Subject: Cutting line for flat glass, 60 a year

Hello,

We equip window and insulating-glass plants. Our customers still carry large sheets to the cutting bench by crane, which is slow and breaks glass. We need a CNC glass cutting line that we can supply 60 times a year. It consists of a loader, a scoring table, a breakout table and a control console.

The largest sheet is 4200 x 2800 mm. Thickness runs from 2 to 19 mm, so the heaviest sheet weighs 559 kg. Sheets stand on racks on both sides of the line, leaning back 5 degrees, in packs up to 500 mm deep. The loader must take single sheets from either side. A sheet should pass from the loader to its place on the scoring table within 20 s.

The line scores straight lines and curved shapes, true to 0.2 mm. Rapid moves should reach at least 160 m/min in both directions. At the breakout table, two people must be able to shift the heaviest scored sheet by hand, and break full-length and full-width scores without lifting the glass themselves.

The whole line has to fit a bay 17 m long. Glass travels at 900 mm above the floor, to match the benches that our customers already have. The floor is concrete and may be drilled. Halls are indoors, with glass dust and cutting oil about.

Each site has 380 V three-phase at 50 Hz, with 18 kW for the line, and compressed air at 6 to 8 bar. There is no hydraulic supply.

Every working position needs an emergency stop that halts the whole line. Glass held by the loader must stay held if the power fails. We put up the fence and light curtain round the loader ourselves, and they must join your stop circuit.

Please send us a design with your reasoning.

Regards,
Purchasing, glass machinery

---

**What the heaviest sheet asks for**

A 19 mm sheet weighs 559 kg, or 5.5 kN. The loader has to hold it upright, swing it flat and set it down. The scoring table has to carry it, then hold it still. At the breakout table it must move by hand. On felt, with a friction of 0.3, that would take 1.65 kN, too much for two people. The thinnest sheet sets the other limit: the scoring wheel must reach glass 2 mm thick and still clear 19 mm.

**Fitting three stations into 17 m**

The stations stand in line: breakout table, scoring table, loader. The console stands beside them. From the breakout rim to the stop buttons on the loader's cabinet this takes 15.2 m.

Moving the sheet under a fixed bridge would need a table of at least 8.4 m instead of 5.7 m. The line would grow to 17.9 m, and 559 kg would have to follow every contour. So the sheet lies still and the bridge moves.

Two single-sided loaders, one behind the other, would add at least another 4.2 m. One loader therefore carries two banks of arms over a shared bed of wheels. The banks are staggered, so their arms lie in different gaps between the wheel shafts.

**Taking glass from a leaning pack**

Each bank has twelve 200 mm vacuum cups. At -0.8 bar one cup pulls 2.5 kN, so twelve pull 30 kN. With a friction of 0.5 they hold 15 kN against sliding, where the sheet weighs 5.5 kN.

The bank swings from flat to 6 degrees past upright, which covers the rack's lean. The loader travels 750 mm each way on floor rails. One rail guides double-flanged wheels, and the wheels on the other float. The 1.1 kW travel gearmotor gives 2.5 kN, about 0.7 m/s² for an estimated 3.5 t.

With the bank flat, the cups hold the glass 45 mm above the wheels. A parallelogram of 210 mm links then sinks them to 31 mm below. The lift shaft works hardest with the bank upright, where the glass hangs on the links' full length. The glass alone then needs 5.5 kN x 0.21 m = 1.16 kN m, the cup arms add about 0.15, and the gearmotor gives 1.48 kN m.

The shafts stand 349 mm apart with 120 mm wheels. That leaves 229 mm for a 200 mm cup, or 14.5 mm a side.

**Swinging 559 kg without hydraulics**

With the bank flat, the sheet's centre lies 1.34 m from the pivot, so the glass alone makes 7.3 kN m. A 2.2 kW gearmotor of 3450 N m can't drive the pivot directly. It turns a crank through a 12:30 duplex chain, which gives 3450 x 2.5 = 8.6 kN m. A rod links the crank to the bank. The crank stands near dead centre when the bank is flat, where the load is greatest.

I estimate 5.1 kN m at the crank with the heaviest sheet, still to be tested. That pulls the chain with 28 kN, a tenth of its 280 kN breaking load. The crank shaft is 76.2 mm 42CrMo4, keyed to crank and sprocket. The pivot beam is 203 x 152 mm tube with a 12.7 mm wall, because the arms stand on the middle of its top face.

**Carrying the sheet, then holding it still**

Five belts run the length of the scoring table between felt-covered MDF strips. At rest they lie 2.2 mm below the felt. Four 40 mm air cylinders raise each belt's track by 5 mm to convey, and springs drop it for scoring. Fixed belts would have to stand above the felt to convey, so the glass would lie on five narrow strips while it is cut.

At a friction of 0.3 the heaviest sheet drags with 1.65 kN. The belt gearmotor's 115 N m on 50 mm pulley radius gives 2.3 kN.

**A bridge that stays square at speed**

The bridge spans 3.45 m between its end plates. Driven from one side at 910 N, it would put 910 N x 1.69 m = 1.5 kN m into guide blocks only 445 mm apart, and the far end would lag. So each side has its own 1.5 kW servo, 3:1 reducer, pinion and rack. At 3000 rpm a 60 mm pinion gives 188 m/min, of which the controls use 180. Together the servos give 910 N continuously, or 4.5 m/s² for an estimated 200 kg.

If the slow-down switch and the limit switch both fail, two shock absorbers take 1240 J against the bridge's 900 J at 3 m/s and 140 J from the servos' peak force. With the carriage at one end they share this unevenly, so the load on each must be calculated before release. The carriage has the same pinion and ratio, with a 750 W servo that gives 225 N.

The beam is a 150 x 162 mm aluminium extrusion, drilled with its rails and rack as the jig.

**Straight rails on a welded base**

The base is mostly S235 tube, sawn, jig-drilled and welded, which suits 60 a year. Welding leaves it too uneven for guide rails. Milling it whole would need a machine with more than 5.2 m of travel. Instead, bright flat bars are screwed on after painting, over shims ground to the measured gaps.

Each rail has 87 screws over 5160 mm, and hole errors add up over such a length. Three separate seats a side cut the longest rigid row to 1680 mm. Each seat shifts on M8 screws in 10 mm holes to meet the rail and rack. Between shims 400 mm apart, 1 kN of vertical load bends a seat by 1000 x 400³ / (48 x 210000 x 1.11e6) = 0.006 mm.

**Constant force on the scoring wheel**

A driven screw would hold a height, but glass needs a force. A 32 mm air cylinder presses the head down, and 1 bar under its piston carries the slide's 35 N. From 0.7 to 3.1 bar on top, the wheel presses with 22 to 215 N. At 215 N the beam gives less than 0.2 mm, which the cylinder follows.

The 40 mm stroke ends 1.5 mm above the felt. Raised, the wheel clears 19 mm glass by 22 mm. A 100 W servo turns the wheel into the direction of the cut.

**Breaking without lifting**

The heaviest sheet floats at 5.5 kN / 11.8 m² = 470 Pa. A 3 kW blower feeds six chambers under perforated plywood and felt.

Beech bars rise 30 mm under the scores. Each of the two cross bars stands on two bell cranks, which a tie link keeps in step. One 100 mm cylinder lifts it with 4.4 kN x 200/120 = 7.3 kN at 6 bar. The long bar stands on two 100 mm cylinders that give 9.4 kN. Two of 80 mm would give 6.0 kN. That is only 0.5 kN beyond the heaviest sheet, where the bar's own moving parts weigh 0.45 kN and seal friction takes 0.3 kN.

**Covers, cables and stopping**

Skirts and cabinets are laser-cut, bent sheet. The curved bridge housings are vacuum-formed ABS with 3 degrees of draft, since 60 sets a year don't justify injection moulds. Energy chains serve the bridge, the head and the loader.

Stop buttons sit on the console, at both front corners and on the loader's cabinet. A stop vents the air and brakes all drives. After 0.5 s it removes their torque, and the brakes on the loader's travel, tilt and lift close.

**Assembly and service**

The scoring base is levelled first, then come the belts, decks, rail seats and bridge. The breakout top is fitted with its bell cranks and bar carriers, then screwed onto its base. The loader's chassis is set on the anchored rails with its axles, then takes its banks, tilt drives and wheel shafts. The skirts come off with screws in rivet nuts. The table belts, the conveyors' motor chains and the tilt chains have tensioning slots or screws.

**Check against the brief**

- Sheet 4200 x 2800 mm: met. Between its limit switches the tool covers about 4400 x 2910 mm, but the sheet may lie no more than about 30 mm right of centre.
- 2 to 19 mm thick: 19 mm met. 2 mm is to be tested, as the wheel has only 0.5 mm of stroke left there for an uneven deck.
- 559 kg: to be tested, as the tilt torque is an estimate.
- Racks on both sides, 500 mm packs, 5 degrees: met, with 650 mm of travel each way before the end switch, and 6 degrees.
- Transfer within 20 s: met, 5.9 m at 22 m/min is 16 s plus ramps.
- Accuracy 0.2 mm: to be tested. The rack mesh alone has 0.08 mm of backlash.
- 160 m/min: met, 180 m/min on both axes.
- Curved shapes: met, but a closed outline takes the wheel's whole 360 degrees. It must start at one end of that range, and outlines that wind further need a lift and a restart.
- Moving the sheet by hand: to be tested with the blower.
- Breaking: to be tested. At 6 bar the long bar's 9.4 kN carries the heaviest sheet's 5.5 kN, and about 0.5 kN each for its own moving parts and for seal friction. That leaves 2.9 kN to break the score. A cross bar's 7.3 kN leaves only 1.8 kN for its own parts, friction and the score. If that fails, it needs a larger cylinder.
- Bay of 17 m: met, 15.2 m.
- Glass at 900 mm: met within 3 mm at all stations. The raised belts carry it 2.8 mm higher.
- 380 V three-phase: open. The 220 V servo drives need a neutral; please confirm that each site has one; if not, the line needs a transformer.
- 18 kW: to be tested. Motor ratings add up to 17.2 kW before losses, so the controls must not swing both banks at once. The draw of all motors that run together, with losses, is still to be added up.
- Air at 6 to 8 bar: met, as all three bars lift the heaviest sheet at 6 bar.
- Emergency stops: met. The fence and light curtain join the same circuit.
- Glass held without power: not met. Brakes hold the banks, and a tank and check valve hold the vacuum for a time not yet measured. Once it leaks away a hanging sheet can fall, so before release the loader needs a battery-driven vacuum pump that takes over whenever the main pump loses its supply. Its flow has to be worked out from the cups' measured leakage, its battery from the time that a sheet may have to hang, and then its place and wiring on the loader. The model doesn't have this pump yet.
- Glass dust and cutting oil: not shown. Guide blocks have wipers and the cabinets filter fans, but the protection classes of motors and switches need checking.
- 60 a year: not shown. The chosen processes suit it, but the working hours in each line have yet to be estimated.

Two more points stay open. Only the eight wheel shafts nearest the table are driven, so a sheet shorter than about 1.75 m must not be laid at the far end. Please tell us whether this suits your racks; if not, the other five shafts need chains. And when a stop vents the air, the head sinks under its own 35 N and may mark the glass. A pilot-operated check valve under its piston must hold it up, which the model lacks so far.

design.py (build123d, millimetres) builds the pieces and their assembly, and ends with product, the parts list, where each made piece names the folder of its shop programs. Part 1 of 7:

FILE: design.py
"""Glass cutting line for sheets of 4200 x 2800: double-sided loader, scoring table, breakout table and console.

x runs across the line, y along it from the breakout end to the loader, z up.
Sizes come first, then modelling helpers, pieces, the layout in the order of assembly, and the product.
"""
import math
from collections import defaultdict, namedtuple
from contextlib import contextmanager
from functools import cache, wraps
from itertools import combinations, pairwise

from build123d import *


def centred(count, pitch, middle=0):
    return [middle + (k - (count - 1) / 2) * pitch for k in range(count)]


def corners(a, b=None):
    return [(i * a / 2, j * (b or a) / 2) for i in SIDES for j in SIDES]


def polar(radius, angle):
    return radius * math.cos(math.radians(angle)), radius * math.sin(math.radians(angle))


# ---------------------------------------------------------------- stock
IN1, IN1_5, IN2, IN2_5, IN3, IN3_5, IN4, IN6, IN8 = 25.4, 38.1, 50.8, 63.5, 76.2, 88.9, 101.6, 152.4, 203.2
THIN, SKIN, WALL, HEAVY = 1.52, 1.9, 3.04, 4.76  # sheet gauges
TUBE_WALL = 3.175
P6, P10, P13, P19, P25 = 6.35, 9.53, 12.7, 19.05, 25.4  # plate
TOP = 900  # working height of all stations
FELT = 3
PITCH = {3: 0.5, 4: 0.7, 5: 0.8, 6: 1, 8: 1.25, 10: 1.5, 12: 1.75, 16: 2, 20: 2.5, 25: 1.5}
CLEAR = {3: 3.4, 4: 4.5, 5: 5.5, 6: 6.6, 8: 9, 10: 11, 12: 13.5, 16: 17.5, 20: 22}
KEY = {3: 2.5, 4: 3, 5: 4, 6: 5, 8: 6, 10: 8, 12: 10, 16: 14, 20: 17}
HEAD = {3: 5.5, 4: 7, 5: 8.5, 6: 10, 8: 13, 10: 16, 12: 18, 16: 24, 20: 30}
RIVET_NUTS = {5: (7, 14.5, 5.5), 6: (9, 16.5, 6.5), 10: (13, 22.5, 11), 12: (16, 27, 13)}  # hole, length, thread at the far end
STEEL, SHEET, STRONG, TOUGH = "mild steel S235", "steel DC01", "structural steel S355", "alloy steel 42CrMo4"
ALU, ALU_SHEET, PROFILE = "aluminium 6061-T6", "aluminium 5052-H32", "aluminium 6063-T6"
WHITE, TEAL, BLACK, ZINC = "#e6e8e8 paint", "#14a3ad paint", "#1d1f21 paint", "zinc steel"
X, Y, Z = Vector(1, 0, 0), Vector(0, 1, 0), Vector(0, 0, 1)
SIDES = (-1, 1)  # left, right
UP, DOWN = (Align.CENTER, Align.CENTER, Align.MIN), (Align.CENTER, Align.CENTER, Align.MAX)

# ---------------------------------------------------------------- standard units
Guide = namedtuple("Guide", "width height screw sink block_top block_width block_length holes_along holes_across thread hole")
GUIDE_25 = Guide(23, 22, 6, 9, 40, 48, 84, 35, 35, 6, 7)
GUIDE_20 = Guide(20, 17.5, 5, 8.5, 30, 44, 77.5, 36, 32, 5, 6)
GUIDE_15 = Guide(15, 15, 4, 5.3, 28, 34, 61, 26, 26, 4, 4.5)
Pillow = namedtuple("Pillow", "bore height length width bolts foot ring screw slot")
UCP205 = Pillow(IN1, 36.5, 140, 38, 105, 15, 34, 10, 18)  # with the one-inch insert
UCP212 = Pillow(60.325, 69.8, 241, 70, 184, 25, 65, 16, 25)  # with the 2 3/8 inch insert
UCP215 = Pillow(IN3, 82.6, 275, 74, 217, 28, 78, 20, 33)  # with the three-inch insert
Flanged = namedtuple("Flanged", "bore bolts foot boss height ring")
UCFL205, UCFL210, UCF210 = Flanged(IN1, 99, 16, 31, 27, 36), Flanged(IN2, 157, 15, 54, 36, 50), Flanged(IN2, 111, 15, 54, 36, 50)
Servo = namedtuple("Servo", "flange pilot circle shaft reach length ear")
SERVO_130, SERVO_80, SERVO_40 = Servo(130, 110, 145, 22, 50, 190, 12), Servo(80, 70, 90, 19, 35, 125, 8), Servo(40, 30, 46, 8, 25, 80, 7)
Geared = namedtuple("Geared", "radius width offset motor length shaft bolts")
WORM_63, WORM_75 = Geared(72, 106, 63, 156, 370, IN1, 70), Geared(86, 112, 70, 156, 430, IN2, 82)
WORM_110, BEVEL_GEAR = Geared(104, 152, -80, 150, 560, IN2, 110), Geared(116, 226, -100, 196, 570, 70, 140)
Ram = namedtuple("Ram", "bore side length stroke rod shoulder bolts")
LONG_RAM, RAM_40, RAM_32 = Ram(100, 113.5, 97, 30, 25, 10, 89), Ram(40, 54.5, 50, 5, 12, 7, 38), Ram(32, 47, 84, 40, 12, 7, 32.5)
RAM_100 = Ram(100, 113.5, 117, 50, 25, 10, 89)
Keyway = namedtuple("Keyway", "width depth length")  # for a square key, ANSI B17.1; depth from the top of the shaft
TIGHT = 0.03  # interference of a bought part that is pushed on a shaft
MODULE, PINION_TEETH = 2, 30
PRESSURE_ANGLE, BACKLASH = 20, 0.08
PINION_R, DEDENDUM, TOOTH_PITCH = MODULE * PINION_TEETH / 2, 1.25 * MODULE, math.pi * MODULE
PINION_FEED = math.pi * MODULE * PINION_TEETH / 360  # mm a degree
REDUCTION = 3  # the planetary reducers of bridge and carriage
SPROCKET_TIP, SPROCKET_HUB = 33, 45  # 08B-1, 15 teeth
CHAIN_DROP, CHAIN_TAKE_UP = 285.5, 4  # from a conveyor shaft to its gearmotor, which slides so far each way in its slots

# ---------------------------------------------------------------- scoring table
CUT_FRONT, CUT_LENGTH = 4520, 5696
SIDE_X = 1620  # middle of the side beams and legs
SIDE_IN, SIDE_OUT = SIDE_X - IN4 / 2, SIDE_X + IN4 / 2
SIDE_FROM, SIDE_TO = 4541, 10000
DECK_T = 22
DECK_Z = TOP - FELT - DECK_T  # top of the steel
DECK_FROM, DECK_TO, DECK_HALF = 4800, 10060, 1690
DECK_MID, DECK_LENGTH = (DECK_FROM + DECK_TO) / 2, DECK_TO - DECK_FROM
SILL_Z = 160  # underside of the lower side tubes
LEG_YS = (CUT_FRONT + SKIN + P19 + IN4 / 2, 6220, 7850, 9790)
CROSS_YS = (*LEG_YS, 4900)
CROSS_TOP = DECK_Z - IN4
BELT_PITCH, BELT_WIDTH, TRACK_WIDTH, PULLEY_D = 550, 32, 50, 100
BELT_XS = centred(5, BELT_PITCH)
BEARING_XS, BEARING_ARM_T = (-1425, -1210, -440, 440, 1210), 34.925  # the first stands beside the sprocket
DRIVE_Y, IDLER_Y = 4705, CUT_FRONT + CUT_LENGTH - 76
BELT_Z, BELT_T = CROSS_TOP + BEARING_ARM_T + UCP205.height, 3  # at rest the belts lie 2 under the felt
BELT_CHAIN_X = -1470
CROWN, CROWN_LAND = 1, 6  # a pulley's ends are so much smaller, outside that half width
BELT_RAM_YS = centred(4, 1460, DECK_MID)  # the cylinders that lift a track
BELT_RAM_Z = DECK_Z - HEAVY - RAM_40.length
TRACK_Z, TAPE = DECK_Z - HEAVY + RAM_40.shoulder, 0.5
DEEP_SINK = 5  # a track's screws lie so far under its floor, out of the belt's reach
TAIL_HALF, TAIL_PULL_X, TAIL_COLLAR = IN6 / 2 - 2 * HEAVY, 37, 7.95  # half a tail axle, its pull screws, half its collar
TAKE_UP, TAKE_UP_FROM, TAKE_UP_TO = (-25, 35), DECK_TO - 60, CUT_FRONT + CUT_LENGTH  # a tail axle's travel, and the ends of its cheeks
SEAT_X = SIDE_OUT + WALL + P13  # face that carries rail and rack, on shims
SEAT_Z, SEAT_SCREW_Z, SEAT_HOLE = 786, 779, 10  # the holes are ISO 273 coarse for M8
X_RAIL_Z, X_RAIL_FROM, X_RAIL_TO = 812, 4760, 9980
X_RAIL_MID, X_RAIL_LENGTH = (X_RAIL_FROM + X_RAIL_TO) / 2, X_RAIL_TO - X_RAIL_FROM
SEAT_COUNT, SEAT_GAP = 3, 4  # seats under each rail; each shifts on its own screws to meet the holes of rail and rack
SEAT_STEP = X_RAIL_LENGTH / SEAT_COUNT
SEAT_MIDS = centred(SEAT_COUNT, SEAT_STEP)
SEAT_SCREWS = [v for middle in SEAT_MIDS for v in centred(5, 400, middle)]
RAIL_PITCH, RACK_PITCH = 60, 125  # of their screws
X_RAIL_SCREWS, X_RACK_SCREWS = centred(87, RAIL_PITCH), centred(42, RACK_PITCH)
RACK_W, RACK_H, RACK_SINK = 24, 20, 10  # the height, below the roots of the teeth
X_RACK_Z = 760
X_PINION_Y, X_PINION_Z = X_RAIL_MID - 288 * TOOTH_PITCH, X_RACK_Z - RACK_H / 2 - DEDENDUM - PINION_R
X_BLOCK_YS = (5245, 5690)
OVERRUN = 50  # the stroke of the bridge's shock absorbers: the blocks stay on the rails through it
BRIDGE_RANGE = [-258, X_RAIL_TO - OVERRUN - X_BLOCK_YS[1] - GUIDE_25.block_length / 2]
ABSORBER_YS, ABSORBER_Z, ABSORBER_NOSE = (5330, 5640), DECK_Z - IN6 - IN1_5 / 2, 130  # their feet, and from a foot to the nose
BUFFER_BLOCK_T = 31.75
END_X = SEAT_X + GUIDE_25.block_top  # inner face of the bridge's end plates
CARRIAGE_NOSE = 31  # how far the carriage's shock absorbers stand out from the end plates
BEAM_Y, BEAM_DEPTH, BEAM_Z, BEAM_HEIGHT = 5350, 150, 990, 162  # front face, underside
BEAM_MID_Z = BEAM_Z + BEAM_HEIGHT / 2
BEAM_BOLTS = corners(BEAM_DEPTH - 30, BEAM_HEIGHT - 30)
Y_RAIL_ZS, Y_RACK_Z = (1008, 1134), 1099
Y_RAIL_LENGTH, Y_RAIL_SCREWS, Y_RACK_SCREWS = 3420, centred(57, RAIL_PITCH), centred(28, RACK_PITCH)
Y_PINION_X, Y_PINION_Z = 150, Y_RACK_Z - RACK_H / 2 - DEDENDUM - PINION_R
HEAD_X, TOOL_Y, TOOL_Z, TOOL_STROKE = -1490, BEAM_Y - 150, 941.5, 40
CARRIAGE_LEFT, CARRIAGE_RIGHT = -200, 245  # the plate's edges, from the tool
CARRIAGE_RANGE = [-END_X + CARRIAGE_NOSE - HEAD_X - CARRIAGE_LEFT, END_X - CARRIAGE_NOSE - HEAD_X - CARRIAGE_RIGHT]
CARRIAGE_Y = BEAM_Y - GUIDE_20.block_top - P13  # the plate's front face
SLIDE_Y = CARRIAGE_Y - GUIDE_15.block_top
SPINDLE_Z, SPINDLE_H, SPINDLE_W = 990, 70, 50
SPINDLE_BORE, SEAT_D, SEAT_DEPTH = 23, 27.98, 8  # for two 6001 bearings
SPINDLE_BACK = SLIDE_Y - P19 - TOOL_Y
SWIVEL_OFFSET, SWIVEL_PULLEY, SWIVEL_FLANGE = 60, 30, 36
SLIDE_TOP, SLIDE_ARM, ROD_EXTENSION = 1155, SLIDE_Y - TOOL_Y + 18, 23
SHELF_Z, SHELF_SCREWS = SLIDE_TOP + RAM_32.shoulder + ROD_EXTENSION - HEAVY, (52, 48)  # the screws: apart, and above the shelf
X_SWITCH, Y_SWITCH_XS, Y_SWITCH_Z, FLAG = (5330, 850), (-85, 222), Y_RACK_Z - 30, IN2  # limit switches, and the length of their flags
SLOW_FLAG, FLAG_REACH = 406, 47.625  # from 3 m/s the bridge stops in 330
VALVE_BOX, VALVE_BOX_AT = (310, 130, 92), (-95, 5160, 1115)  # x from the tool, back face, middle
STRAP_US, STRAP_HOLES, PROBE_AT = (-80, 108), (22, 28), (122, -52)  # from the middle of the box's lower edge
HEAD_HOSE_ZS, HOLDER_SHANK = (1140, 1095), 5.94
REGULATOR_W, REGULATOR_AT = 30, (-115, HEAD_HOSE_ZS[1] - VALVE_BOX_AT[2])  # from the valve box's middle
BOARD, BOARD_HOLES, BOARD_AT = (80, 56, 1.6), (70, 46), (-45, 6)
AIR_UNIT_AT, AIR_UNIT_HALF, BELT_VALVE_Z = (SIDE_IN, LEG_YS[1], 560), 80, 330
HOOD_Z, HOOD_TOP, HOOD_FRONT, HOOD_STEP, HOOD_BACK, HOOD_HALF, HOOD_BAND = 1240, 1510, 5090, 1345, 5560, 222, 85
HOOD_PORT, PILOT_LAMP = (5400, 1395), (-75, 44)  # y and z of the hole in a cheek; from the valve box's middle
SHELL, DRAFT = 3, 3  # wall and draft of the formed covers
HOUSING_DEPTH, HOUSING_BACK, HOUSING_EDGE = 176, 0.5, 12  # its trimmed rim stands back from the end plate's face
HOUSING_BOW, HOUSING_CREST = 1400, 60  # the radius of its side, and the height at which that stands out furthest
SWELL, SWELL_RISE, SWELL_FOOT = 26, 130, (-100, 10, 70)  # height, width of its slope, and where that starts: at the bottom, half way up and at the top
HOUSING_GROOVE, GROOVE_TOP, GROOVE_LINE, GROOVE_HALF = 16, 130, (215, 290, 305), (66, 40, 30)  # depth, upper end; middle and half width, at the same three heights
HOUSING_TOPS = {-1: [(150, 255, 80), (70, 200, 80), (-135, 200, 26)],
                1: [(270, 255, 36), (245, 188, 25), (135, 188, 25), (105, 222, 36), (-135, 222, 26)]}  # the carriage's chain rolls out through a trough
HOUSING = {s: [(-225, -285, 26), (330, -330, 45), (430, 80, 300), (370, 255, 50), *top, (-135, -30, 12), (-225, -30, 26)] for s, top in HOUSING_TOPS.items()}
HOUSING_SCREWS = ((-225, -110, Y), (-225, -245, Y), (-135, 20, Y), (310, 255, -Z))
HOUSING_AT = (5420, 960)  # y and z of that outline's origin
X_CHAIN = dict(lower=2380, upper=350, radius=208, width=120, height=55, pitch=66)
X_CHAIN_AT = (-1835, 5090, 200)
Y_CHAIN = dict(lower=400, upper=1950, radius=118, width=76, height=40, pitch=46)
Y_CHAIN_AT = (420, 5610, 1152)
BEAM_GROMMET, PLATE_HOLE_Z = (1640, 5550), 1100  # the way of the right servo's cable
TRAY_FROM, TRAY_HALF_LENGTH = 4854, 1325
CUT_SKIRT_X, ANCHOR_SLOTS = SIDE_OUT + IN1, centred(2, 32)
CUT_SKIRT_FROM, CUT_SKIRT_SEAM, CUT_SKIRT_TO, CUT_SKIRT_Z = 4640, 6900, 9200, 200
LEG_COVER, LEG_COVER_FACET = ((4535, 234), (4455, 560), (4509, 700)), 55  # y and z of its foot, nose and top
LEG_SPACER_Z, LEG_COVER_ZS = 450, (425, 545)
COVER_TOP, COVER_Z, COVER_HALF = 896, 722, 1570

# ---------------------------------------------------------------- breakout table
BREAK_HALF, BREAK_LENGTH = 1500, 4450
TRIM_W, TRIM_H, TRIM_INSET = 30, 28, 4
RIM_TOP = TOP - TRIM_H
RIM_Z = RIM_TOP - IN3  # underside of the white rim, top of the joists
JOIST_Z = RIM_Z - IN4
LONG_JOISTS, SHORT_JOISTS = (405, 2250, 4200), (900, 1560, 2890, 3550)
LONG_JOIST_HALF, SHORT_JOIST_HALF = BREAK_HALF - 20, 1250
BREAK_SILL_X, BREAK_SILL_Z, BREAK_FEET_YS = 1340, 130, (250, *LONG_JOISTS[1:])
BREAK_LEG_X, BREAK_FOOT_X, FRONT_FEET_XS = 1110, 990, (-1240, 935)
BREAK_LEGS = list(zip((BREAK_SILL_X, BREAK_LEG_X, BREAK_LEG_X), LONG_JOISTS))  # the front pair also carries the fascia
BREAK_TIE_Z, STAY_ZS = 315, (480, 555)  # the stays of the middle and the rear legs
STAY_SIDE, STAY_FOOT, STAY_BOLT = (IN3 + IN2) / 2, 65, 36  # from a leg's middle to a stub post's; a stay's foot and its bolt, under its top
SKIRT_STAYS = {"front": [(LONG_JOISTS[1] - STAY_SIDE, STAY_ZS[0])], "rear": [(y + STAY_SIDE, z) for y, z in zip(LONG_JOISTS[1:], STAY_ZS)]}
BAR_W, BAR_H, BAR_GAP = 25, 41, 2
LONG_BAR_X, CROSS_BAR_YS = 185, (1335, BREAK_LENGTH - 1335)
BAR_Z = TOP - 1 - BAR_H
FIELD_X, FIELD_Y = BREAK_HALF - TRIM_INSET - TRIM_W - 1, TRIM_INSET + TRIM_W + 1  # inside the trim
SLOT = BAR_W / 2 + BAR_GAP
PANEL_XS = {"left": (-FIELD_X, LONG_BAR_X - SLOT), "right": (LONG_BAR_X + SLOT, FIELD_X)}
PANEL_YS = [("End", FIELD_Y, CROSS_BAR_YS[0] - SLOT), ("Middle", CROSS_BAR_YS[0] + SLOT, CROSS_BAR_YS[1] - SLOT), ("End", CROSS_BAR_YS[1] + SLOT, BREAK_LENGTH - FIELD_Y)]
PANEL_T, BOARD_WIDTH, AIR_PITCH = 19, 1300, 150
WALL_LENGTHS, CHAMBER_WALLS = {"Long": 1555, "Short": 1185}, {"left": "Long", "right": "Short", "Middle": "Long", "End": "Short"}  # across and along a field
CHAMBER_LIP, LIP_SCREWS, LIP_SCREW_PITCH = 27, 15, 470  # the rim of a wall, and the panel's screws in it
CHAMBER_LAND = 6  # of the floor outside the walls, for their weld
RIBS, RIB_LENGTH, RIB_TOP = {"left": centred(3, 600), "right": centred(2, 600)}, 900, 64
PANEL_Z = TOP - FELT - PANEL_T
CARRIER_Z = BAR_Z - IN4
BAR_ARM, RAM_ARM, HANGING_ARM = 120, 200, 290  # from a bell crank's pivot to the bar, the cylinder and the tie link
LINK_W, CRANK_PIVOT_Z = 44, 730
RUNNER_X = 925  # the bell cranks lift the cross bars above the runners
BELL_CRANK_XS = [s * RUNNER_X - BAR_ARM for s in SIDES]
BAR_BUSH, SHOULDER = 15, (16, 10)  # length of a bush; diameter and length of a tie link's pivot
ROD_CLEVIS, REAR_CLEVIS = 80, 41  # to their pins, ISO 8140 and ISO 15552 MP2
RAM_SPAN = REAR_CLEVIS + RAM_100.length + RAM_100.shoulder + RAM_100.stroke + ROD_CLEVIS
LONG_RAM_YS, LONG_BEAM_Z = (1120, 3330), 578
RAM_HEIGHT, COUPLER = LONG_RAM.length + LONG_RAM.shoulder, IN1
LONG_RAM_Z, SEAT_T = LONG_BEAM_Z - COUPLER - RAM_HEIGHT, P13
BAR_POST_YS = [BREAK_LENGTH / 2 + v for v in (-1700, -1020, -560, 560, 1020, 1700)]
FORK, FORK_FLOOR, SLIDE_PAD = (66, 178), 55, (1.5, P19, 110)  # the long bar's guides
FORK_SLOT = IN1 + 2 * SLIDE_PAD[0] + 1
LEG_PLATE, LEG_SCREWS = 190, (65, 115)  # the screws, from the leg's middle
BAR_VALVES_AT = (700, LONG_RAM_YS[0], BREAK_SILL_Z + IN3)
HOSE_D, HOSE_WALL, SPIGOT = 101.6, 2, 50
HOSE_PITCH, HOSE_RIB = 36, (12, 4)  # width and height
MANIFOLD, MANIFOLD_AT = (720, 170, 170), (-745, 1050, BREAK_SILL_Z + IN3 + IN3_5)  # size, and the middle of its floor
BLOWER_X, BACK_OUTLETS, TOP_OUTLET = -70, (-280, -60, 130), -280  # from its middle
BACK_DROP = 22  # the back outlets lie low, so that their hoses pass under the tie link
MANIFOLD_BRIM, MANIFOLD_SCREWS = 36, ((-290, -1), (230, -1), (230, 1))  # from its middle, in front or behind
SKIRT_X = BREAK_SILL_X + IN3 / 2 + IN3
SKIRT_SEAM, SKIRT_Z = 2215, 100
FASCIA_HALF, FASCIA = 1400, ((136, 110), (56, 388), (145, 790))  # y and z of its foot, crease and top
RECESS_HALF, RECESS_Y, RECESS_ZS = 700, 100, (222, 592)
BUTTON_BOX_Y, BUTTON_BOX_LENGTH = 205, 340

# ---------------------------------------------------------------- console
CONSOLE_AT, CONSOLE_W, CONSOLE_DEPTH = (2500, 4790, 0), 860, 770  # the middle of its front
CONSOLE_Z, DESK_Z, CHIN_Z = 80, 1060, 1305
CLEAT_HEIGHT, CLEAT_BOLTS = 75, 150
INNER_W = CONSOLE_W - 2 * WALL
HEAD_W, CHEEK_T, CHEEK_EDGE, CHEEK_GAP = 730, 65, 8, 0.5  # the head above the desk, between its two cheeks
HEAD_INNER_W = HEAD_W - 2 * WALL
CONSOLE_HEAD = [(300, DESK_Z), (CONSOLE_DEPTH, DESK_Z), (CONSOLE_DEPTH, 1250), (500, 1455), (445, 1455), (330, 1262), (405, 1190)]  # y and z
CHEEK_BEVELS = (5, 5, 30, 45, 55, 45, 45)  # how far each edge of that outline draws in over a cheek's depth
TOOL_SKIRT = 15  # of a forming tool, below the trim line
CHEEK_POSTS = ((600, 1110), (560, 1300))
DOOR_PIN, DOOR_HINGE_ZS, DOOR_OPEN, DOOR_POST_Y = (INNER_W / 2, -9), (200, 915), 110, 7 + SKIN
DOOR_LOCK_AT, DOOR_LOCK_D, DOOR_LOCK_TURN = (-370, 4 + SKIN, 450), 18, 90  # on the door's back, under its pull
DOOR_LOCK_GRIP = DOOR_POST_Y + IN1 + 0.2 - DOOR_LOCK_AT[1]  # to its tongue, behind the left post
FAN_W, FAN_BORE, CONSOLE_FAN_AT = 160, 140, (-200, 470, CONSOLE_Z + HEAVY)

# ---------------------------------------------------------------- loader: x and y from the middle of its seventh gap
LOADER_AT = (95, 12988, 0)
SHAFT_PITCH, SHAFT_LENGTH, WHEEL_D = 349, 2200, 120  # 70 links on 15 teeth span 349.25
GAP_YS = [(k - 6) * SHAFT_PITCH for k in range(12)]
SHAFT_YS = [(k - 6.5) * SHAFT_PITCH for k in range(13)]
WHEEL_XS, SHAFT_Z = centred(6, 430), TOP - WHEEL_D / 2
POST_X, SADDLE = 850, 150
SADDLE_Z = SHAFT_Z - UCP205.height - IN1  # underside
LONG_SADDLES = {-POST_X: (1, 4, 7, 10), 0: (0, 3, 6), POST_X: (0, 2, 5, 8, 11)}  # gaps that one saddle spans
GAP_CHAINS = [(0, -1), (-POST_X, -1), (POST_X, 1)] * 2 + [(0, -1)]  # saddle and side; the five shafts beyond them run free
GUARD_LENGTH, GUARD_W, GUARD_TOP, GUARD_CHAIN = 440, 75, 45, 20
WHEEL_CHAIN_X = 510
FLOOR_RAIL_HALF, FLOOR_RAIL_TOP, RAIL_STOP, RAIL_STOP_H, BUFFER = 1925, P13 + IN4, 50, 127, 25
TREAD, GUIDE_TREAD = 30, 26  # half a wheel's tread: one rail guides, between two flanges 0.6 off it; on the other the wheels float, their flange 4.6 off
WHEEL_FLANGE, WHEEL_HUB = (224, 10), (80, 58.5)  # diameter and thickness; diameter and reach from the rail's middle
RAIL_PAD, RAIL_PAD_XS = (100, 180), centred(4, 1230)
MAIN_BEAM_Y, MAIN_BEAM_HALF, MAIN_BEAM_Z = 1198, 1465, 130
CHASSIS_Z = MAIN_BEAM_Z + IN6  # top of the main beams
CHASSIS_TOP = CHASSIS_Z + IN3
CHASSIS_FROM, CHASSIS_TO = SHAFT_YS[0] - 30, SHAFT_YS[-1] + 30
BAY = POST_X - IN4  # between two longitudinals
RAIL_WHEEL_D, AXLE_X = 200, 1000
AXLE_Z = FLOOR_RAIL_TOP + RAIL_WHEEL_D / 2
FLOOR_RAIL_YS = [s * MAIN_BEAM_Y + 180 for s in SIDES]
AXLE_SEATS = [s * MAIN_BEAM_Y + IN4 / 2 + P19 for s in SIDES]  # the faces of the bearings' pads
AXLE_FROM, AXLE_TO, TRAVEL_MOTOR_Y = -1132, 1438, 600
LOADER_TRAVEL = FLOOR_RAIL_HALF - RAIL_STOP - BUFFER - AXLE_X - RAIL_WHEEL_D / 2  # each way from the middle
SHAFT_HOLE = 57  # where an axle or a lift shaft passes through a tube
TORQUE_ARM, TORQUE_BUSH = 125, (32, 18)
HOME_FLAG, TRAVEL_FLAG, FLAG_TOP = (IN2, IN1_5), (127, IN3_5), 103  # beside the far rail
SWITCH_BRACKET, TRAVEL_SWITCH_YS = 150, (1335, 1285)  # the switches for home and for the ends
FLOOR_CHAIN = dict(lower=1060, upper=480, radius=(CHASSIS_Z - P6) / 2, width=76, height=40, pitch=46)
FLOOR_CHAIN_AT = (-460, -1500, P6)
CABINET, CABINET_Z = (1500, 610, 200), 523  # width, height, depth; its middle. The lamp on it stays 8 under the glass
LID_PLAY, LID_SCREWS, LID_STOPS = 1.5, corners(CABINET[0] - 2 * WALL - 40, 400), [(s * 680, 240) for s in SIDES]
CABINET_PLATE_Y = CHASSIS_TO + IN2 + WALL + P6  # the face that carries its units
CABINET_GROMMET = (500, CABINET_PLATE_Y + CLEAT_HEIGHT)  # in its floor
CABINET_FAN_AT = (0, CABINET_PLATE_Y + 88, CABINET_Z - CABINET[1] / 2 + WALL)
PIVOT = (1340, CHASSIS_Z + IN1_5 + UCP212.height)  # x and z, like the places below: the banks stand upright
CHEEK_Y = MAIN_BEAM_Y - UCP212.ring / 2 - 4 - IN1  # inner face
ARM_X, ARM_Z, ARM_TOP = 1565, 610, 1950
ARM_YS = GAP_YS[1::3]
PIVOT_BEAM_FROM, PIVOT_BEAM_TO = -1830, 1480
LIFT_Z, LINK_Z, LINK, LINK_ANGLE, LIFT_RANGE = 730, 1920, 210, 25, (-25, 32)
LINK_X, LINK_RISE = polar(LINK, LINK_ANGLE)
CUP_ARM_Z, CUP_ARM_TOP, CUP_ZS, CUP_D, CUP_REACH = 690, 2450, (770, 1610, 2390), 200, 108
BUSH, LINK_PLAY, PIN_SEAT = 80, 0.2, 19.97  # the seat is a press fit for a pin of 20 m6
DISTRIBUTOR_Z, HOSE_X, HOSE_ZS = ARM_Z - 40, 32, (ARM_Z + 35, 1540)  # where the vacuum hoses enter and leave a main arm
CRANK_SIDE = BUSH / 2 + LINK_PLAY + IN1 / 2  # from an arm's middle to its crank's
LIFT_SHAFT, LOCK_D = (-30, ARM_YS[-1] - ARM_YS[0] + 150), 80  # its ends, from the first crank; the cranks' locking assemblies
FEELER_Z, FEELER_LEAD, FEELER_YS = 1150, 20, {-1: ARM_YS[1], 1: ARM_YS[2]}  # it stands that far before the cups, on the last arm but one
PACK_SENSOR_AT = (ARM_X + IN8 / 2, SHAFT_YS[6], ARM_Z - 100)
LIFT_GAPS, LIFT_LEAN = {-1: 6, 1: 3}, 115
LIFT_FOOT, LIFT_FOOT_BOLTS = (190, IN2_5, P13), 130  # under a lift motor's plates; one is welded on, the other screwed
TILT_GAPS, TILT_RANGE = {-1: 9, 1: 6}, (-90, 6)
LUG_PIN, TILT_ROD, EYE, ROD_BUSH, ROD_PIN = (1505, 1040), 635, 46, 54, 44.45
CRANK_AT, CRANK, CRANK_HUB = (610, CHASSIS_TOP + UCP215.height), 510, (110, 124, 134)  # the hub's ends, middle and length
CRANK_Y, TILT_PLATE_Y, TILT_CHAIN_Y, SPROCKET_NOSE = -ROD_BUSH / 2 - 0.5, -472, -568, 110  # from the rod's middle
CRANK_BEARING_YS = [y - 0.2 - UCP215.ring / 2 for y in (CRANK_Y - CRANK_HUB[2], TILT_CHAIN_Y - SPROCKET_NOSE)]
CRANK_SHAFT, TILT_MOTOR_AT = 758, (189, 390)
TILT_TIPS, TILT_TEETH_W, TILT_CHAIN_W = (82, 191), 72, 101  # 24B-2, 12 and 30 teeth
CRANK_KEYWAY = Keyway(P19, 10.75, 128)
CRANK_KEY_US = [CRANK_Y - CRANK_SHAFT / 2 - y for y in (CRANK_Y - CRANK_HUB[2] / 2, TILT_CHAIN_Y - 36)]  # from the shaft's middle
JACK_X, JACK_Z = UCP215.length / 2 + 10, 16  # from a crank bearing's middle to its stops; the height of their screws
TILT_PILOT, TILT_REACH = 90, 190  # the gearmotor's spigot and shaft end


# ================================================================ modelling helpers
PIECES = {}  # the product's list of pieces
MAKERS = {}  # piece: its function
COPIES = defaultdict(list)  # piece: the places of its copies
HOLES = defaultdict(list)  # piece: holes that the layout drills through the assembly
Drilling = namedtuple("Drilling", "at way d depth kind")  # kind: clear, tap, ream, sunk, deep, rivet or bore


def aim(at, z_dir=Z, x_dir=None):
    return Location(Plane(origin=at, x_dir=x_dir, z_dir=z_dir))


def matrix(place):
    t = place.wrapped.Transformation()
    return [[t.Value(i, j) for j in (1, 2, 3, 4)] for i in (1, 2, 3)]


def moved(rows, v, shift=1):
    x, y, z = v
    return tuple(a * x + b * y + c * z + d * shift for a, b, c, d in rows)


def rect(u0, v0, u1, v1, r=0):
    return [(u0, v0, r), (u1, v0, r), (u1, v1, r), (u0, v1, r)]


def pad(a, b, r=0):
    return rect(-a / 2, -b / 2, a / 2, b / 2, r)


def slot(u, v0, v1, d):
    """For a screw that slides from v0 to v1."""
    w = CLEAR[d] / 2
    return rect(u - w, v0 - w, u + w, v1 + w, w - 0.1)


def figure(outline, cuts=()):
    """A sketch from corners (u, v) or (u, v, radius), less round holes (u, v, d) and windows (lists of corners)."""
    with BuildSketch() as sketch:
        if isinstance(outline, list):
            points = [p[:2] for p in outline]
            area = sum(a[0] * b[1] - b[0] * a[1] for a, b in pairwise(points + points[:1]))
            Polygon(*(points if area > 0 else points[::-1]), align=None)
            for p in outline:
                if len(p) > 2 and p[2]:
                    fillet(sketch.vertices().sort_by_distance((p[0], p[1], 0))[0], p[2])
        else:
            add(outline)
        for d in {c[2] for c in cuts if isinstance(c, tuple)}:
            with Locations(*[c[:2] for c in cuts if isinstance(c, tuple) and c[2] == d]):
                Circle(d / 2, mode=Mode.SUBTRACT)
        for window in (c for c in cuts if isinstance(c, list)):
            add(figure(window), mode=Mode.SUBTRACT)
    return sketch.sketch


def lever(r0, r1, length):
    """Two circles, at the origin and at u = length, with the tangents between them."""
    lean = math.degrees(math.acos((r0 - r1) / length))
    (a, b), (c, d) = polar(r0, lean), polar(r1, lean)
    with BuildSketch() as sketch:
        with BuildLine():
            ThreePointArc((a, b), (-r0, 0), (a, -b))
            Line((a, -b), (length + c, -d))
            ThreePointArc((length + c, -d), (length + r1, 0), (length + c, d))
            Line((length + c, d), (a, b))
        make_face()
    return sketch.sketch


def toothed(teeth, tip, root):
    step = 360 / teeth
    return figure([polar(r, (k + f) * step) for k in range(teeth) for r, f in ((root, -0.34), (tip, -0.11), (tip, 0.11), (root, 0.34))])


ACROSS = {"X": Plane.YZ, "Y": Plane.ZX, "Z": Plane.XY}


def sawn(axis, length, sketch, section, mitre=0):
    """A length of stock about the origin; mitred ends shorten the side toward which the mitre's sign points."""
    with BuildPart() as part:
        with BuildSketch(ACROSS[axis]):
            add(sketch)
        extrude(amount=length / 2 + 100 * bool(mitre), both=True)
        for end in SIDES if mitre else ():
            along, side = ACROSS[axis].z_dir, ACROSS[axis].x_dir
            split(bisect_by=Plane(along * end * length / 2, z_dir=-along * end - side * math.tan(math.radians(mitre))))
    part.part.stock = dict(axis=axis, length=length, section=section, mitre=mitre)
    return part.part


def across(axis, size):
    k = "XYZ".index(axis)
    return size[k], size[(k + 1) % 3], size[(k + 2) % 3]


def tube(axis, size, wall=TUBE_WALL, mitre=0):
    """Box section along an axis; size is its extent in x, y and z."""
    length, w, h = across(axis, size)
    r = round(1.5 * wall, 1)
    return sawn(axis, length, figure(pad(w, h, r), [pad(w - 2 * wall, h - 2 * wall, r - wall)]), dict(type="box", w=w, h=h, wall=wall, r=r), mitre)


def bar(axis, size, mitre=0):
    length, w, h = across(axis, size)
    return sawn(axis, length, figure(pad(w, h)), dict(type="rect", w=w, h=h), mitre)


def rod(axis, d, length, wall=0):
    with BuildSketch() as ring:
        Circle(d / 2)
        if wall:
            Circle(d / 2 - wall, mode=Mode.SUBTRACT)
    return sawn(axis, length, ring.sketch, dict(type="tube", d=d, wall=wall) if wall else dict(type="round", d=d))


def channel(length, w, h, wall):
    """Along x, its back on z = 0, its legs toward +z."""
    half = [(w / 2, 0), (w / 2, h), (w / 2 - wall, h), (w / 2 - wall, wall)]
    return sawn("X", length, figure(half + [(-u, v) for u, v in half[::-1]]), dict(type="channel", w=w, h=h, wall=wall))


def extruded(axis, length, outline, voids=()):
    return sawn(axis, length, figure(outline, voids), dict(type="polygon", outline=outline, holes=list(voids)))


Flange = namedtuple("Flange", "edge angle length cuts flanges ends radius ears", defaults=((), (), (0, 0), None, 0))
Flange.__doc__ = """A flange on an edge of its parent's outline, which runs anticlockwise. A positive angle folds toward the plane's normal.
Its own u runs along the bend from the middle, v outward; edge 2 is its far edge. ends draws its far corners in; ears widens it beyond the bend."""


def bend_radius(t):
    return t if t < 3 else round(1.5 * t)


def setback(t, angle=90):
    """From the outer corner of a bend to where its radius starts."""
    return (bend_radius(t) + t) * math.tan(math.radians(abs(angle) / 2))


def sheet(plane, t, outline, cuts=(), flanges=(), hand=1):
    """A laser-cut blank on a plane, with its flanges. hand = -1 gives the mirror image in that plane."""
    base = plane if hand > 0 else plane.offset(-t)
    panels, bends, solids = [], [], []

    def grow(outline, cuts, flanges, place, flat):
        face = figure(outline, cuts).face()
        panels.append((face, place, flat))
        solids.append(place * Solid.extrude(face, (0, 0, t)))
        for f in flanges:
            p, q = Vector(outline[f.edge][:2]), Vector(outline[(f.edge + 1) % len(outline)][:2])
            edge, half = aim((p + q) / 2, Z, p - q), (p - q).length / 2
            angle, r = f.angle * hand, f.radius or bend_radius(t)
            k = 0.38 if r <= t else 0.43 if r <= 3 * t else 0.5
            allowance, pivot = math.radians(abs(angle)) * (r + k * t), t + r if angle > 0 else -r
            section = Plane.XZ * figure(rect(-half, 0, half, t)).face()
            solids.append(place * edge * Solid.revolve(section, abs(angle), Axis((0, 0, pivot), X * math.copysign(1, angle))))
            bends.append(dict(at=flat * edge, half=half, allowance=allowance, angle=angle, radius=r, k=k))
            wide = half + f.ears
            leaf = [(-wide, 0), (wide, 0), (wide - f.ends[1], f.length), (f.ends[0] - wide, f.length)]
            grow(leaf, f.cuts, f.flanges, place * edge * Pos(0, 0, pivot) * Rot(angle, 0, 0) * Pos(0, 0, -pivot), flat * edge * Pos(0, allowance))

    grow(outline, cuts, flanges, Location(base), Location())
    with BuildPart() as part:
        add(solids)
    part.part.stock = dict(t=t, plane=base, panels=panels, bends=bends)
    return part.part


def folded(t, width, points, cuts=None, at=Plane.XY):
    """A strip, width along x, folded through corners (y, z); the metal lies to the left of their way.
    cuts: {leg: holes}, with u along x and v from the start of that leg's flat."""
    cuts = cuts or {}
    legs = [Vector(0, *b) - Vector(0, *a) for a, b in pairwise(points)]
    angles = [math.degrees(math.atan2(a.cross(b).X, a.dot(b))) for a, b in pairwise(legs)]
    backs = [0, *[(bend_radius(t) + t * (a > 0)) * math.tan(math.radians(abs(a) / 2)) for a in angles], 0]
    flats = [leg.length - a - b for leg, (a, b) in zip(legs, pairwise(backs))]
    flanges = ()
    for k in range(len(legs) - 1, 0, -1):
        flanges = [Flange(2, angles[k - 1], flats[k], cuts.get(k, ()), flanges)]
    plane = Plane(Location(at) * aim((0, *points[0]), X.cross(legs[0]), X))
    return sheet(plane, t, rect(-width / 2, 0, width / 2, flats[0]), cuts.get(0, ()), flanges)


def pan(plane, t, a, b, depth, cuts=(), wall_cuts=None):
    """An open box, a x b x depth outside. Its walls meet edge to edge, 0.2 apart, for a corner weld that also fills the reliefs. Walls 0 to 3 face -v, +u, +v, -u."""
    u, v, c = a / 2 - setback(t), b / 2 - setback(t), 1.5 * t
    outline = [(c - u, -v), (u - c, -v), (u, c - v), (u, v - c), (u - c, v), (c - u, v), (-u, v - c), (-u, c - v)]
    return sheet(plane, t, outline, cuts, [Flange(2 * k, 90, depth - setback(t), (wall_cuts or {}).get(k, ()), ears=c + bend_radius(t) - 0.15) for k in range(4)])


def turned(outside, bore=0):
    """A round piece on z: outside is (diameter, z) from the lower end up; its ends and its bore are chamfered."""
    c = 0.8 if outside[0][0] > 15 else 0.4
    (d0, z0), (d1, z1) = outside[0], outside[-1]
    profile = [(d0 / 2 - c, z0), (d0 / 2, z0 + c), *[(d / 2, z) for d, z in outside[1:-1]], (d1 / 2, z1 - c), (d1 / 2 - c, z1)]
    lead = c * (bore > 10)
    inner = [(bore / 2 + lead, z1), (bore / 2, z1 - lead), (bore / 2, z0 + lead), (bore / 2 + lead, z0)] if lead else [(bore / 2, z1), (bore / 2, z0)]
    with BuildPart() as part:
        with BuildSketch(Plane.XZ):
            add(figure(profile + inner))
        revolve(axis=Axis.Z)
    part.part.stock = dict(profile=profile, bore=bore, lead=lead)
    return part.part


def revolved(points):
    with BuildPart() as part:
        with BuildSketch(Plane.XZ):
            add(figure(points))
        revolve(axis=Axis.Z)
    return part.part


def holes_in(name, blank):
    """The layout's holes that meet any copy of a piece, in the piece's own coordinates."""
    box, found = blank.bounding_box(optimal=False), {}
    low, high = tuple(box.min), tuple(box.max)
    for back in (matrix(place.inverse()) for place in COPIES[name]):
        for hole in HOLES[name]:
            at, way, start, end = moved(back, hole.at), moved(back, hole.way, 0), 0, hole.depth
            for p, w, lo, hi in zip(at, way, low, high):
                a, b = sorted(((lo - p) / (w or 1e-12), (hi - p) / (w or 1e-12)))
                start, end = max(start, a), min(end, b)
            if end - start > 0.2:
                found[(*(round(v, 2) + 0.0 for v in (*at, *way)), hole.d)] = hole._replace(at=Vector(at), way=Vector(way))
    return list(found.values())


def countersink(hole):
    return {"sunk": 2.08 * hole.d, "deep": 2.08 * hole.d + 2 * DEEP_SINK, "rivet": hole.d + 2}.get(hole.kind)


def drilled(name, blank):
    """The blank with its screw, pin and cable holes. Threads are plain, at the major diameter."""
    holes, part = holes_in(name, blank), blank
    if holes:
        with BuildPart() as builder:
            add(blank)
            add([Solid.make_cylinder(h.d / 2, h.depth, Plane(h.at, z_dir=h.way)) for h in holes], mode=Mode.SUBTRACT)
            if sunk := [h for h in holes if countersink(h)]:
                add([Solid.make_cone(countersink(h) / 2, 0, countersink(h) / 2, Plane(h.at, z_dir=h.way)) for h in sunk], mode=Mode.SUBTRACT)
        part = builder.part
    part.blank, part.holes = blank, holes
    return part


def piece(name, entry):
    def register(build):
        @wraps(build)
        @cache
        def make():
            part = drilled(name, build())
            if "bought" in entry and (taps := [h for h in part.holes if h.kind == "tap"]):
                entry["threads"] = entry.get("threads", []) + [tapped_length(part.blank, h) for h in taps]
            return part
        PIECES[name], MAKERS[name] = entry, make
        return make
    return register


def tapped_length(blank, hole):
    start, end, *_ = sorted(s for p, _ in blank.find_intersection_points(Axis(hole.at, hole.way)) if (s := (p - hole.at).dot(hole.way)) > -0.01)
    return thread(hole.d, hole.at + hole.way * start, hole.at + hole.way * min(end, hole.depth), male=False)


def thread(d, start, end, male=True):
    return {"male": male, "d": d, "pitch": PITCH[d], "from": tuple(start), "to": tuple(end)}


def made(name, material=STEEL, finish=WHITE):
    return piece(name, {"folder": name.lower().replace(" ", "_"), "material": material, "finish": finish})


def bought(name, sold_as, material, finish, grams=None, **more):
    return piece(name, {"bought": sold_as, "material": material, "finish": finish, **({"grams": grams} if grams else {}), **more})


# ================================================================ standard parts and the shapes of bought units
SCREWS = {"cap": ("Cap screw", "ISO4762"), "button": ("Button screw", "ISO7380"), "sunk": ("Countersunk screw", "ISO10642"), "set": ("Set screw", "ISO4026"),
          "hex": ("Hexagon bolt", "ISO4017")}


@cache
def make_screw(kind, d, length):
    r = d / 2
    tip = [(r, 0.6 - length), (r - 0.6, -length), (0, -length)] if kind == "set" else [(r, -length), (0, -length)]
    if kind == "hex":
        with BuildPart() as bolt:
            add(revolved([(0, 0), (r, 0)] + tip))
            with BuildSketch():
                RegularPolygon(HEAD[d] / 2, 6, major_radius=False)
            extrude(amount=0.64 * d)
        return bolt.part
    top, outline = {
        "cap": (d, [(0, d), (HEAD[d] / 2, d), (HEAD[d] / 2, 0), (r, 0)]),
        "button": (0.55 * d, [(0, 0.55 * d), (0.42 * d, 0.55 * d), (0.72 * d, 0.33 * d), (0.875 * d, 0.08 * d), (0.875 * d, 0), (r, 0)]),
        "sunk": (0, [(0, 0), (1.12 * d, 0), (r, -0.62 * d)]),
        "set": (0, [(0, 0), (r, 0)])}[kind]
    with BuildPart() as screw:
        add(revolved(outline + tip))
        with BuildSketch(Plane.XY.offset(top)):
            RegularPolygon(KEY[d] * (0.5 if kind == "cap" else 0.33), 6, major_radius=False)
        extrude(amount=-0.45 * d, mode=Mode.SUBTRACT)
    return screw.part


def nut(d, flats, height):
    with BuildPart() as part:
        with BuildSketch():
            RegularPolygon(flats / 2, 6, major_radius=False)
            Circle(d / 2, mode=Mode.SUBTRACT)
        extrude(amount=height)
    return part.part


@piece("Thin nut M20", {"bought": "ISO4035 M20"})
def make_thin_nut_m20():
    return nut(20, 30, 10)


@piece("Thin nut M16", {"bought": "ISO4035 M16"})
def make_thin_nut_m16():
    return nut(16, 24, 8)


def rivet_nut(d):
    """Its head lies flush on z = 0. Drawn as sold, without the fold that setting raises behind the wall"""
    (hole, length, threaded), neck = RIVET_NUTS[d], 0.57 * d
    r = hole / 2
    return revolved([(neck, 0), (r + 1, 0), (r, -1), (r, -length), (d / 2, -length), (d / 2, threaded - length), (neck, threaded - length)])


def bought_rivet_nut(d):
    _, length, threaded = RIVET_NUTS[d]
    return bought(f"Rivet nut M{d}", f"blind rivet nut M{d}, countersunk head, sheet 1.5 to 5, steel", "steel", ZINC,
                  threads=[thread(d, (0, 0, threaded - length), (0, 0, -length), male=False)])


@bought_rivet_nut(5)
def make_rivet_nut_m5():
    return rivet_nut(5)


@bought_rivet_nut(6)
def make_rivet_nut_m6():
    return rivet_nut(6)


@bought_rivet_nut(10)
def make_rivet_nut_m10():
    return rivet_nut(10)


@bought_rivet_nut(12)
def make_rivet_nut_m12():
    return rivet_nut(12)


def spring_pin(d, length):
    """About its middle, as it sits in its hole."""
    r, c, half = d / 2, d / 10, length / 2
    with BuildPart() as part:
        add(revolved([(0.6 * r, -half), (r - c / 2, -half), (r, 2 * c - half), (r, half - 2 * c), (r - c / 2, half), (0.6 * r, half)]))
        with Locations((r, 0, 0)):
            Box(d, c, length, mode=Mode.SUBTRACT)
    return part.part


@bought("Spring pin 8", "slotted spring pin ISO 8752 8 x 45, heavy duty, 42.76 kN", "spring steel", "blackened steel")
def make_spring_pin_8():
    return spring_pin(8, SPROCKET_HUB)


@bought("Spring pin 10", "slotted spring pin ISO 8752 10 x 80, heavy duty, 70.16 kN", "spring steel", "blackened steel")
def make_spring_pin_10():
    return spring_pin(10, 80)


def keyed_rod(d, length, way, middles):
    """A shaft along x with its keyways on top."""
    blank = rod("X", d, length)
    with BuildPart() as part:
        add(blank)
        with BuildSketch(Plane.XY.offset(d / 2 - way.depth)):
            with Locations(*[(u, 0) for u in middles]):
                SlotOverall(way.length, way.width)
        extrude(amount=way.depth, mode=Mode.SUBTRACT)
    part.part.stock = blank.stock
    return part.part


def key_top(d, way):
    return d / 2 - way.depth + way.width

def square_key(way, length):
    with BuildPart() as part:
        with BuildSketch():
            SlotOverall(length, way.width)
        extrude(amount=way.width)
    return part.part


def block(size, r=2, align=UP):
    """The case of a bought unit."""
    with BuildPart() as part:
        Box(*size, align=align)
        fillet(part.edges().filter_by(Axis.Z), r)
    return part.part


def rail_section(g, play=0):
    w, h = g.width / 2 + play, g.height
    half = [(w, 0), (w, 0.3 * h + play), (w - 2.2, 0.42 * h + play), (w - 2.2, 0.58 * h - play), (w, 0.7 * h - play), (w, h + play)]
    return half + [(-u, v) for u, v in half[::-1]]


def guide_rail(g, length, screws):
    """A profile rail along x on z = 0, with a counterbore at each screw."""
    with BuildPart() as rail:
        with BuildSketch(Plane.YZ):
            add(figure(rail_section(g)))
        extrude(amount=length / 2, both=True)
        with Locations(*[(u, 0, g.height) for u in screws]):
            CounterBoreHole(g.hole / 2, HEAD[g.screw] / 2 + 0.5, g.sink)
    return rail.part


def guide_block(g):
    with BuildPart() as carriage:
        for length, drop in ((g.block_length, 1.5), (0.68 * g.block_length, 0)):  # end caps with their wipers, and the steel body
            with BuildSketch(Plane.YZ):
                add(figure(rect(drop - g.block_width / 2, 5, g.block_width / 2 - drop, g.block_top - drop), [rail_section(g, 0.04)]))
            extrude(amount=length / 2, both=True)
    return carriage.part


def insert_ring(bore, length, play=0):
    """The inner ring of a locating bearing, on z, with its ball track; with play, the room for it."""
    r, track, half, inner = 0.68 * bore + play, 0.8 * bore + play, length / 2 + play, 0 if play else (bore - TIGHT) / 2
    return revolved([(inner, -half), (r, -half), (r, -5 - play), (track, -5 - play), (track, 5 + play), (r, 5 + play), (r, half), (inner, half)])


def pillow_block(p, locating=False):
    """The foot on z = 0 along x, the shaft along y. A locating block has its inner ring as a piece of its own."""
    with BuildPart() as unit:
        with BuildSketch():
            RectangleRounded(p.length, p.width, 0.3 * p.width)
            with Locations(*[(u, 0) for u in centred(2, p.bolts)]):
                SlotOverall(p.slot, CLEAR[p.screw], mode=Mode.SUBTRACT)
        extrude(amount=p.foot)
        with BuildSketch(Plane.XZ):
            add(figure([(-1.08 * p.height, 1), (1.08 * p.height, 1), (0.95 * p.height, p.height), (-0.95 * p.height, p.height)]))
            with Locations((0, p.height)):
                Circle(0.95 * p.height)
        extrude(amount=0.36 * p.width, both=True)
        with Locations(aim((0, 0, p.height), Y)):
            if locating:
                add(insert_ring(p.bore, p.ring, 0.04), mode=Mode.SUBTRACT)
            else:
                Cylinder(0.68 * p.bore, p.ring)
                Cylinder(p.bore / 2 + 0.02, p.ring, mode=Mode.SUBTRACT)
    return unit.part


def flange_unit(f, outline, locating=False):
    """A flange bearing, its back on z = 0."""
    with BuildPart() as unit:
        extrude(outline, f.foot)
        Cylinder(f.boss, f.height, align=UP)
        if locating:
            with Locations((0, 0, f.ring / 2)):
                add(insert_ring(f.bore, f.ring, 0.04), mode=Mode.SUBTRACT)
        else:
            Cylinder(0.68 * f.bore, f.ring, align=UP)
            Cylinder(f.bore / 2 + 0.02, f.ring, align=UP, mode=Mode.SUBTRACT)
    return unit.part


def oval_flange_unit(f):
    a, b = 0.78 * f.bolts, 1.2 * f.boss
    return flange_unit(f, figure([(-a, 0, 0.115 * f.bolts), (0, -b, f.boss), (a, 0, 0.115 * f.bolts), (0, b, f.boss)]))


def servo_bolts(s):
    return corners(s.circle / math.sqrt(2))


def servo_case(s):
    """The flange's face on z = 0, the body below it, the plug toward +y."""
    with BuildPart() as case:
        add(block((s.flange, s.flange, s.ear), align=DOWN))
        with BuildSketch():
            Rectangle(s.flange, s.flange)
            chamfer(vertices(), 0.32 * s.flange)
        extrude(amount=-0.8 * s.length)
        Cylinder(0.42 * s.flange, s.length, align=DOWN)  # encoder cap
        Cylinder(s.pilot / 2 - 0.02, 2.5, align=UP)
        with Locations((0, s.flange / 2, -0.62 * s.length)):
            Box(0.3 * s.flange, 0.3 * s.flange, 0.25 * s.flange)
        add(spindle(s.shaft, -0.7 * s.length, 3, 0.04), mode=Mode.SUBTRACT)
    return case.part


def spindle(d, start, end, play=0):
    """A unit's shaft with the collar that its bearings hold; with play, the room for it."""
    r, big = d / 2 + play, 0.7 * d + play
    return revolved([(0, start - play), (big, start - play), (big, start + 8 + play), (r, start + 8 + play), (r, end), (0, end)])


def gearmotor_case(g, hollow):
    """The mounting face on z = 0, the gearbox below it, the motor toward +x with its fins, terminal box and fan cowl."""
    axis = aim((0, g.offset, -g.width / 2), X, Z)
    r, start = g.motor / 2, g.length - 1.6 * g.motor
    with BuildPart() as case:
        with BuildSketch():
            RectangleRounded(2 * g.radius, 2 * g.radius, 0.6 * g.radius)
        extrude(amount=-g.width)
        with Locations(axis * Pos(0, 0, -0.55 * g.radius)):
            Cylinder(min(0.45 * g.width, 0.55 * g.radius), start + 0.55 * g.radius, align=UP)
        with BuildSketch(Plane(axis).offset(start)):
            add(toothed(20, r - 3, r - 12))
        extrude(amount=g.motor)
        with Locations(axis * Pos(0, 0, start - 6)):
            Cylinder(r, 12, align=UP)
        with Locations(axis * Pos(0, 0, start + g.motor)):
            add(revolved([(0, 0), (r, 0), (r, 0.6 * g.motor, 18), (0, 0.6 * g.motor)]))
        with Locations(axis * Pos(0, -math.copysign(r, g.offset), start + r)):
            Box(0.55 * g.motor, 60, 0.55 * g.motor)
        add(gearmotor_output(g, hollow, play=0.04), mode=Mode.SUBTRACT)
    return case.part


def gearmotor_output(g, hollow, reach=0, play=0):
    r = g.shaft / 2 + 9 * hollow + play
    inner, low = (g.shaft / 2 if hollow and not play else 0), -g.width + 15 * (not hollow) - play
    return revolved([(inner, low), (r, low), (r, -g.width / 2 - 10 - play), (r + 5, -g.width / 2 - 10 - play), (r + 5, -g.width / 2 + 10 + play),
                     (r, -g.width / 2 + 10 + play), (r, reach + play), (inner, reach + play)])


def ram_body(c):
    """ISO 21287 cylinder: the rear face on z = 0, the rod toward +z, the ports toward -y."""
    with BuildPart() as body:
        add(block((c.side, c.side, c.length), 5))
        with Locations((0, 0, 18)):
            Cylinder(0.4 * c.bore + 0.04, c.stroke + 10, align=UP, mode=Mode.SUBTRACT)
            Cylinder(c.rod / 2 + 0.04, c.length, align=UP, mode=Mode.SUBTRACT)
        with Locations(*[aim((0, -c.side / 2, z), -Y) for z in (9, c.length - 9)]):
            Cylinder(6, 14, align=UP)  # push-in fittings
    return body.part


def ram_rod(c, extension=0):
    end = c.length + c.shoulder + extension
    return revolved([(0, 18), (0.4 * c.bore, 18), (0.4 * c.bore, 28), (c.rod / 2, 28), (c.rod / 2, end), (0, end)])


def sprocket(teeth, tip, width, bore, hub, hub_length):
    """The teeth about z = 0, the hub toward +z."""
    with BuildPart() as wheel:
        extrude(toothed(teeth, tip, tip * (1 - 3.2 / teeth)), width / 2, both=True)
        Cylinder(hub / 2, hub_length, align=UP)
        Cylinder(bore / 2, 4 * hub_length, mode=Mode.SUBTRACT)
    return wheel.part


def with_keyway(hub, width, top):
    """Through a bore on z, toward +x."""
    with BuildPart() as part:
        add(hub)
        Box(top + 0.1, width + 0.04, 600, align=(Align.MIN, Align.CENTER, Align.CENTER), mode=Mode.SUBTRACT)
    return part.part


def keyed_output(g, reach, width, height, start):
    """A gearmotor's solid shaft with its key, toward +x."""
    with BuildPart() as part:
        add(gearmotor_output(g, hollow=False, reach=reach))
        with Locations((g.shaft / 2, 0, start)):
            Box(2 * height, width, reach - start - 2, align=UP)
    return part.part


def loop(r0, r1, length, thick, width):
    """A closed belt or chain round two wheels, at the origin and at x = length."""
    with BuildPart() as band:
        extrude(lever(r0 + thick, r1 + thick, length), width / 2, both=True)
        extrude(lever(r0 + 0.03, r1 + 0.03, length), width / 2, both=True, mode=Mode.SUBTRACT)
    return band.part


@cache
def energy_chain(lower, upper, radius, width, height, pitch):
    """Links from x = lower along z = 0, round a bend at x = 0, and back to x = upper; radius is the outside of the bend."""
    def band(inset, past):
        near, far = inset, height - inset
        with BuildSketch(Plane.XZ) as side:
            with BuildLine():
                Polyline((0, near), (lower + past, near), (lower + past, far), (0, far))
                ThreePointArc((0, far), (far - radius, radius), (0, 2 * radius - far))
                Polyline((0, 2 * radius - far), (upper + past, 2 * radius - far), (upper + past, 2 * radius - near), (0, 2 * radius - near))
                ThreePointArc((0, 2 * radius - near), (near - radius, radius), (0, near))
            make_face()
        return side.sketch

    mid = radius - height / 2
    count = round(math.pi * mid / pitch)
    links = [Pos(u, 0, z) for z, length in ((height / 2, lower), (radius + mid, upper)) for u in range(pitch // 2, length - 50, pitch)]
    links += [Pos(0, 0, radius) * Rot(0, 180 * (k + 0.5) / count, 0) * Pos(0, 0, -mid) for k in range(count)]
    gap = Solid.make_box(0.55 * pitch, width - 16, height + 8, Plane((-0.275 * pitch, 8 - width / 2, -height / 2 - 4)))
    with BuildPart() as chain:
        extrude(band(0, 0), width / 2, both=True)
        extrude(band(6, 1), width / 2 - 8, both=True, mode=Mode.SUBTRACT)
        add([link * gap for link in links], mode=Mode.SUBTRACT)  # between the cross bars
    return chain.part


def chain_part(sizes, moving):
    """The run that lies in the tray, or the loop that travels."""
    with BuildPart() as part:
        add(energy_chain(**sizes))
        split(bisect_by=Plane.XY.offset(sizes["height"] + 3 + 0.3 * moving), keep=Keep.TOP if moving else Keep.BOTTOM)
    return max(part.solids(), key=lambda solid: solid.volume)


# ================================================================ pieces that the stations share
@made("Foot pad")
def make_foot_pad():
    return bar("Y", (IN2_5, 64, P25))


@bought("Levelling foot", "levelling foot M20 x 160, base 80, 2000 kg", "steel", "blackened steel", 750, threads=[thread(20, (0, 0, 30), (0, 0, 180))])
def make_levelling_foot():
    return revolved([(0, 0), (40, 0), (40, 10), (16, 20), (14, 30), (10, 30), (10, 179), (9, 180), (0, 180)])


@bought("Pillow block 205", "pillow block UCP205-16, shaft 25.4", "cast iron", "#c3c8c8 paint", 800)
def make_pillow_block_205():
    return pillow_block(UCP205)


LOCATING = "pillow block UCP205-16 with eccentric locking collar, shaft 25.4"


@bought("Locating block 205", LOCATING, "cast iron", "#c3c8c8 paint", 700)
def make_locating_block_205():
    return pillow_block(UCP205, locating=True)


@bought("Locating block ring", LOCATING, "bearing steel", "bright steel")
def make_locating_block_ring():
    return insert_ring(IN1, UCP205.ring)


@bought("Sprocket", "sprocket 08B-1, 15 teeth, bore 25.4 with cross hole 8", "steel C45", "blackened steel")
def make_sprocket():
    return sprocket(15, SPROCKET_TIP, 7, IN1 + 0.04, SPROCKET_HUB, 23)


@bought("Drive sprocket", "sprocket 08B-1, 15 teeth, with a taper clamping bush 25.4, 400 N m, keyway 6.35", "steel C45", "blackened steel")
def make_drive_sprocket():  # no hole weakens the shaft where the chain pulls
    return with_keyway(sprocket(15, SPROCKET_TIP, 7, IN1 - TIGHT, SPROCKET_HUB, 23), 6.35, IN1 / 2 + 2.8)


@bought("Motor chain", "roller chain 08B-1, 60 pitches", "steel", "blackened steel", 530)
def make_motor_chain():
    return loop(SPROCKET_TIP, SPROCKET_TIP, CHAIN_DROP, 6, 12)


CONVEYOR_MOTOR = "worm gear motor size 63, 20:1, 1.1 kW 380 V, keyed shaft 25.4"


@bought("Conveyor gearmotor", CONVEYOR_MOTOR, "aluminium", "#2b3036 paint", 19000)
def make_conveyor_gearmotor():
    return gearmotor_case(WORM_63, hollow=False)


@bought("Conveyor gearmotor output", CONVEYOR_MOTOR, "steel", "bright steel")
def make_conveyor_gearmotor_output():
    return keyed_output(WORM_63, 50, 6.35, 2.8, 12)


def motor_slots():
    """For a conveyor gearmotor's shaft and screws; it slides along v to tension its chain."""
    return [(0, 0, 42), *[slot(u, v - CHAIN_TAKE_UP, v + CHAIN_TAKE_UP, 8) for u, v in corners(WORM_63.bolts)]]


@bought("Proximity switch", "inductive proximity switch M12, range 4, 24 V PNP", "brass", "nickel", 30, threads=[thread(12, (0, 0, 0), (0, 0, -24))])
def make_proximity_switch():
    return revolved([(0, -24), (6, -24), (6, 0), (9.5, 0), (9.5, 4), (5.5, 4), (5.5, 24), (0, 24)])


@bought("Packing washer", "self-adhesive nylon washer 6.4 x 18 x 1.9", "PA6", "white plastic")
def make_packing_washer():  # under a cover where it stands on no other
    return revolved(rect(3.2, 0, 9, SKIN))


@bought("Earth lug", "crimp ring terminal M6, 10 mm2", "copper, tinned", "tin")
def make_earth_lug():
    with BuildPart() as part:
        extrude(figure(lever(6, 4, 18), [(0, 0, 6.4)]), 1.2)
        with Locations(aim((20, 0, 4), X)):
            Cylinder(3.6, 12)
    return part.part
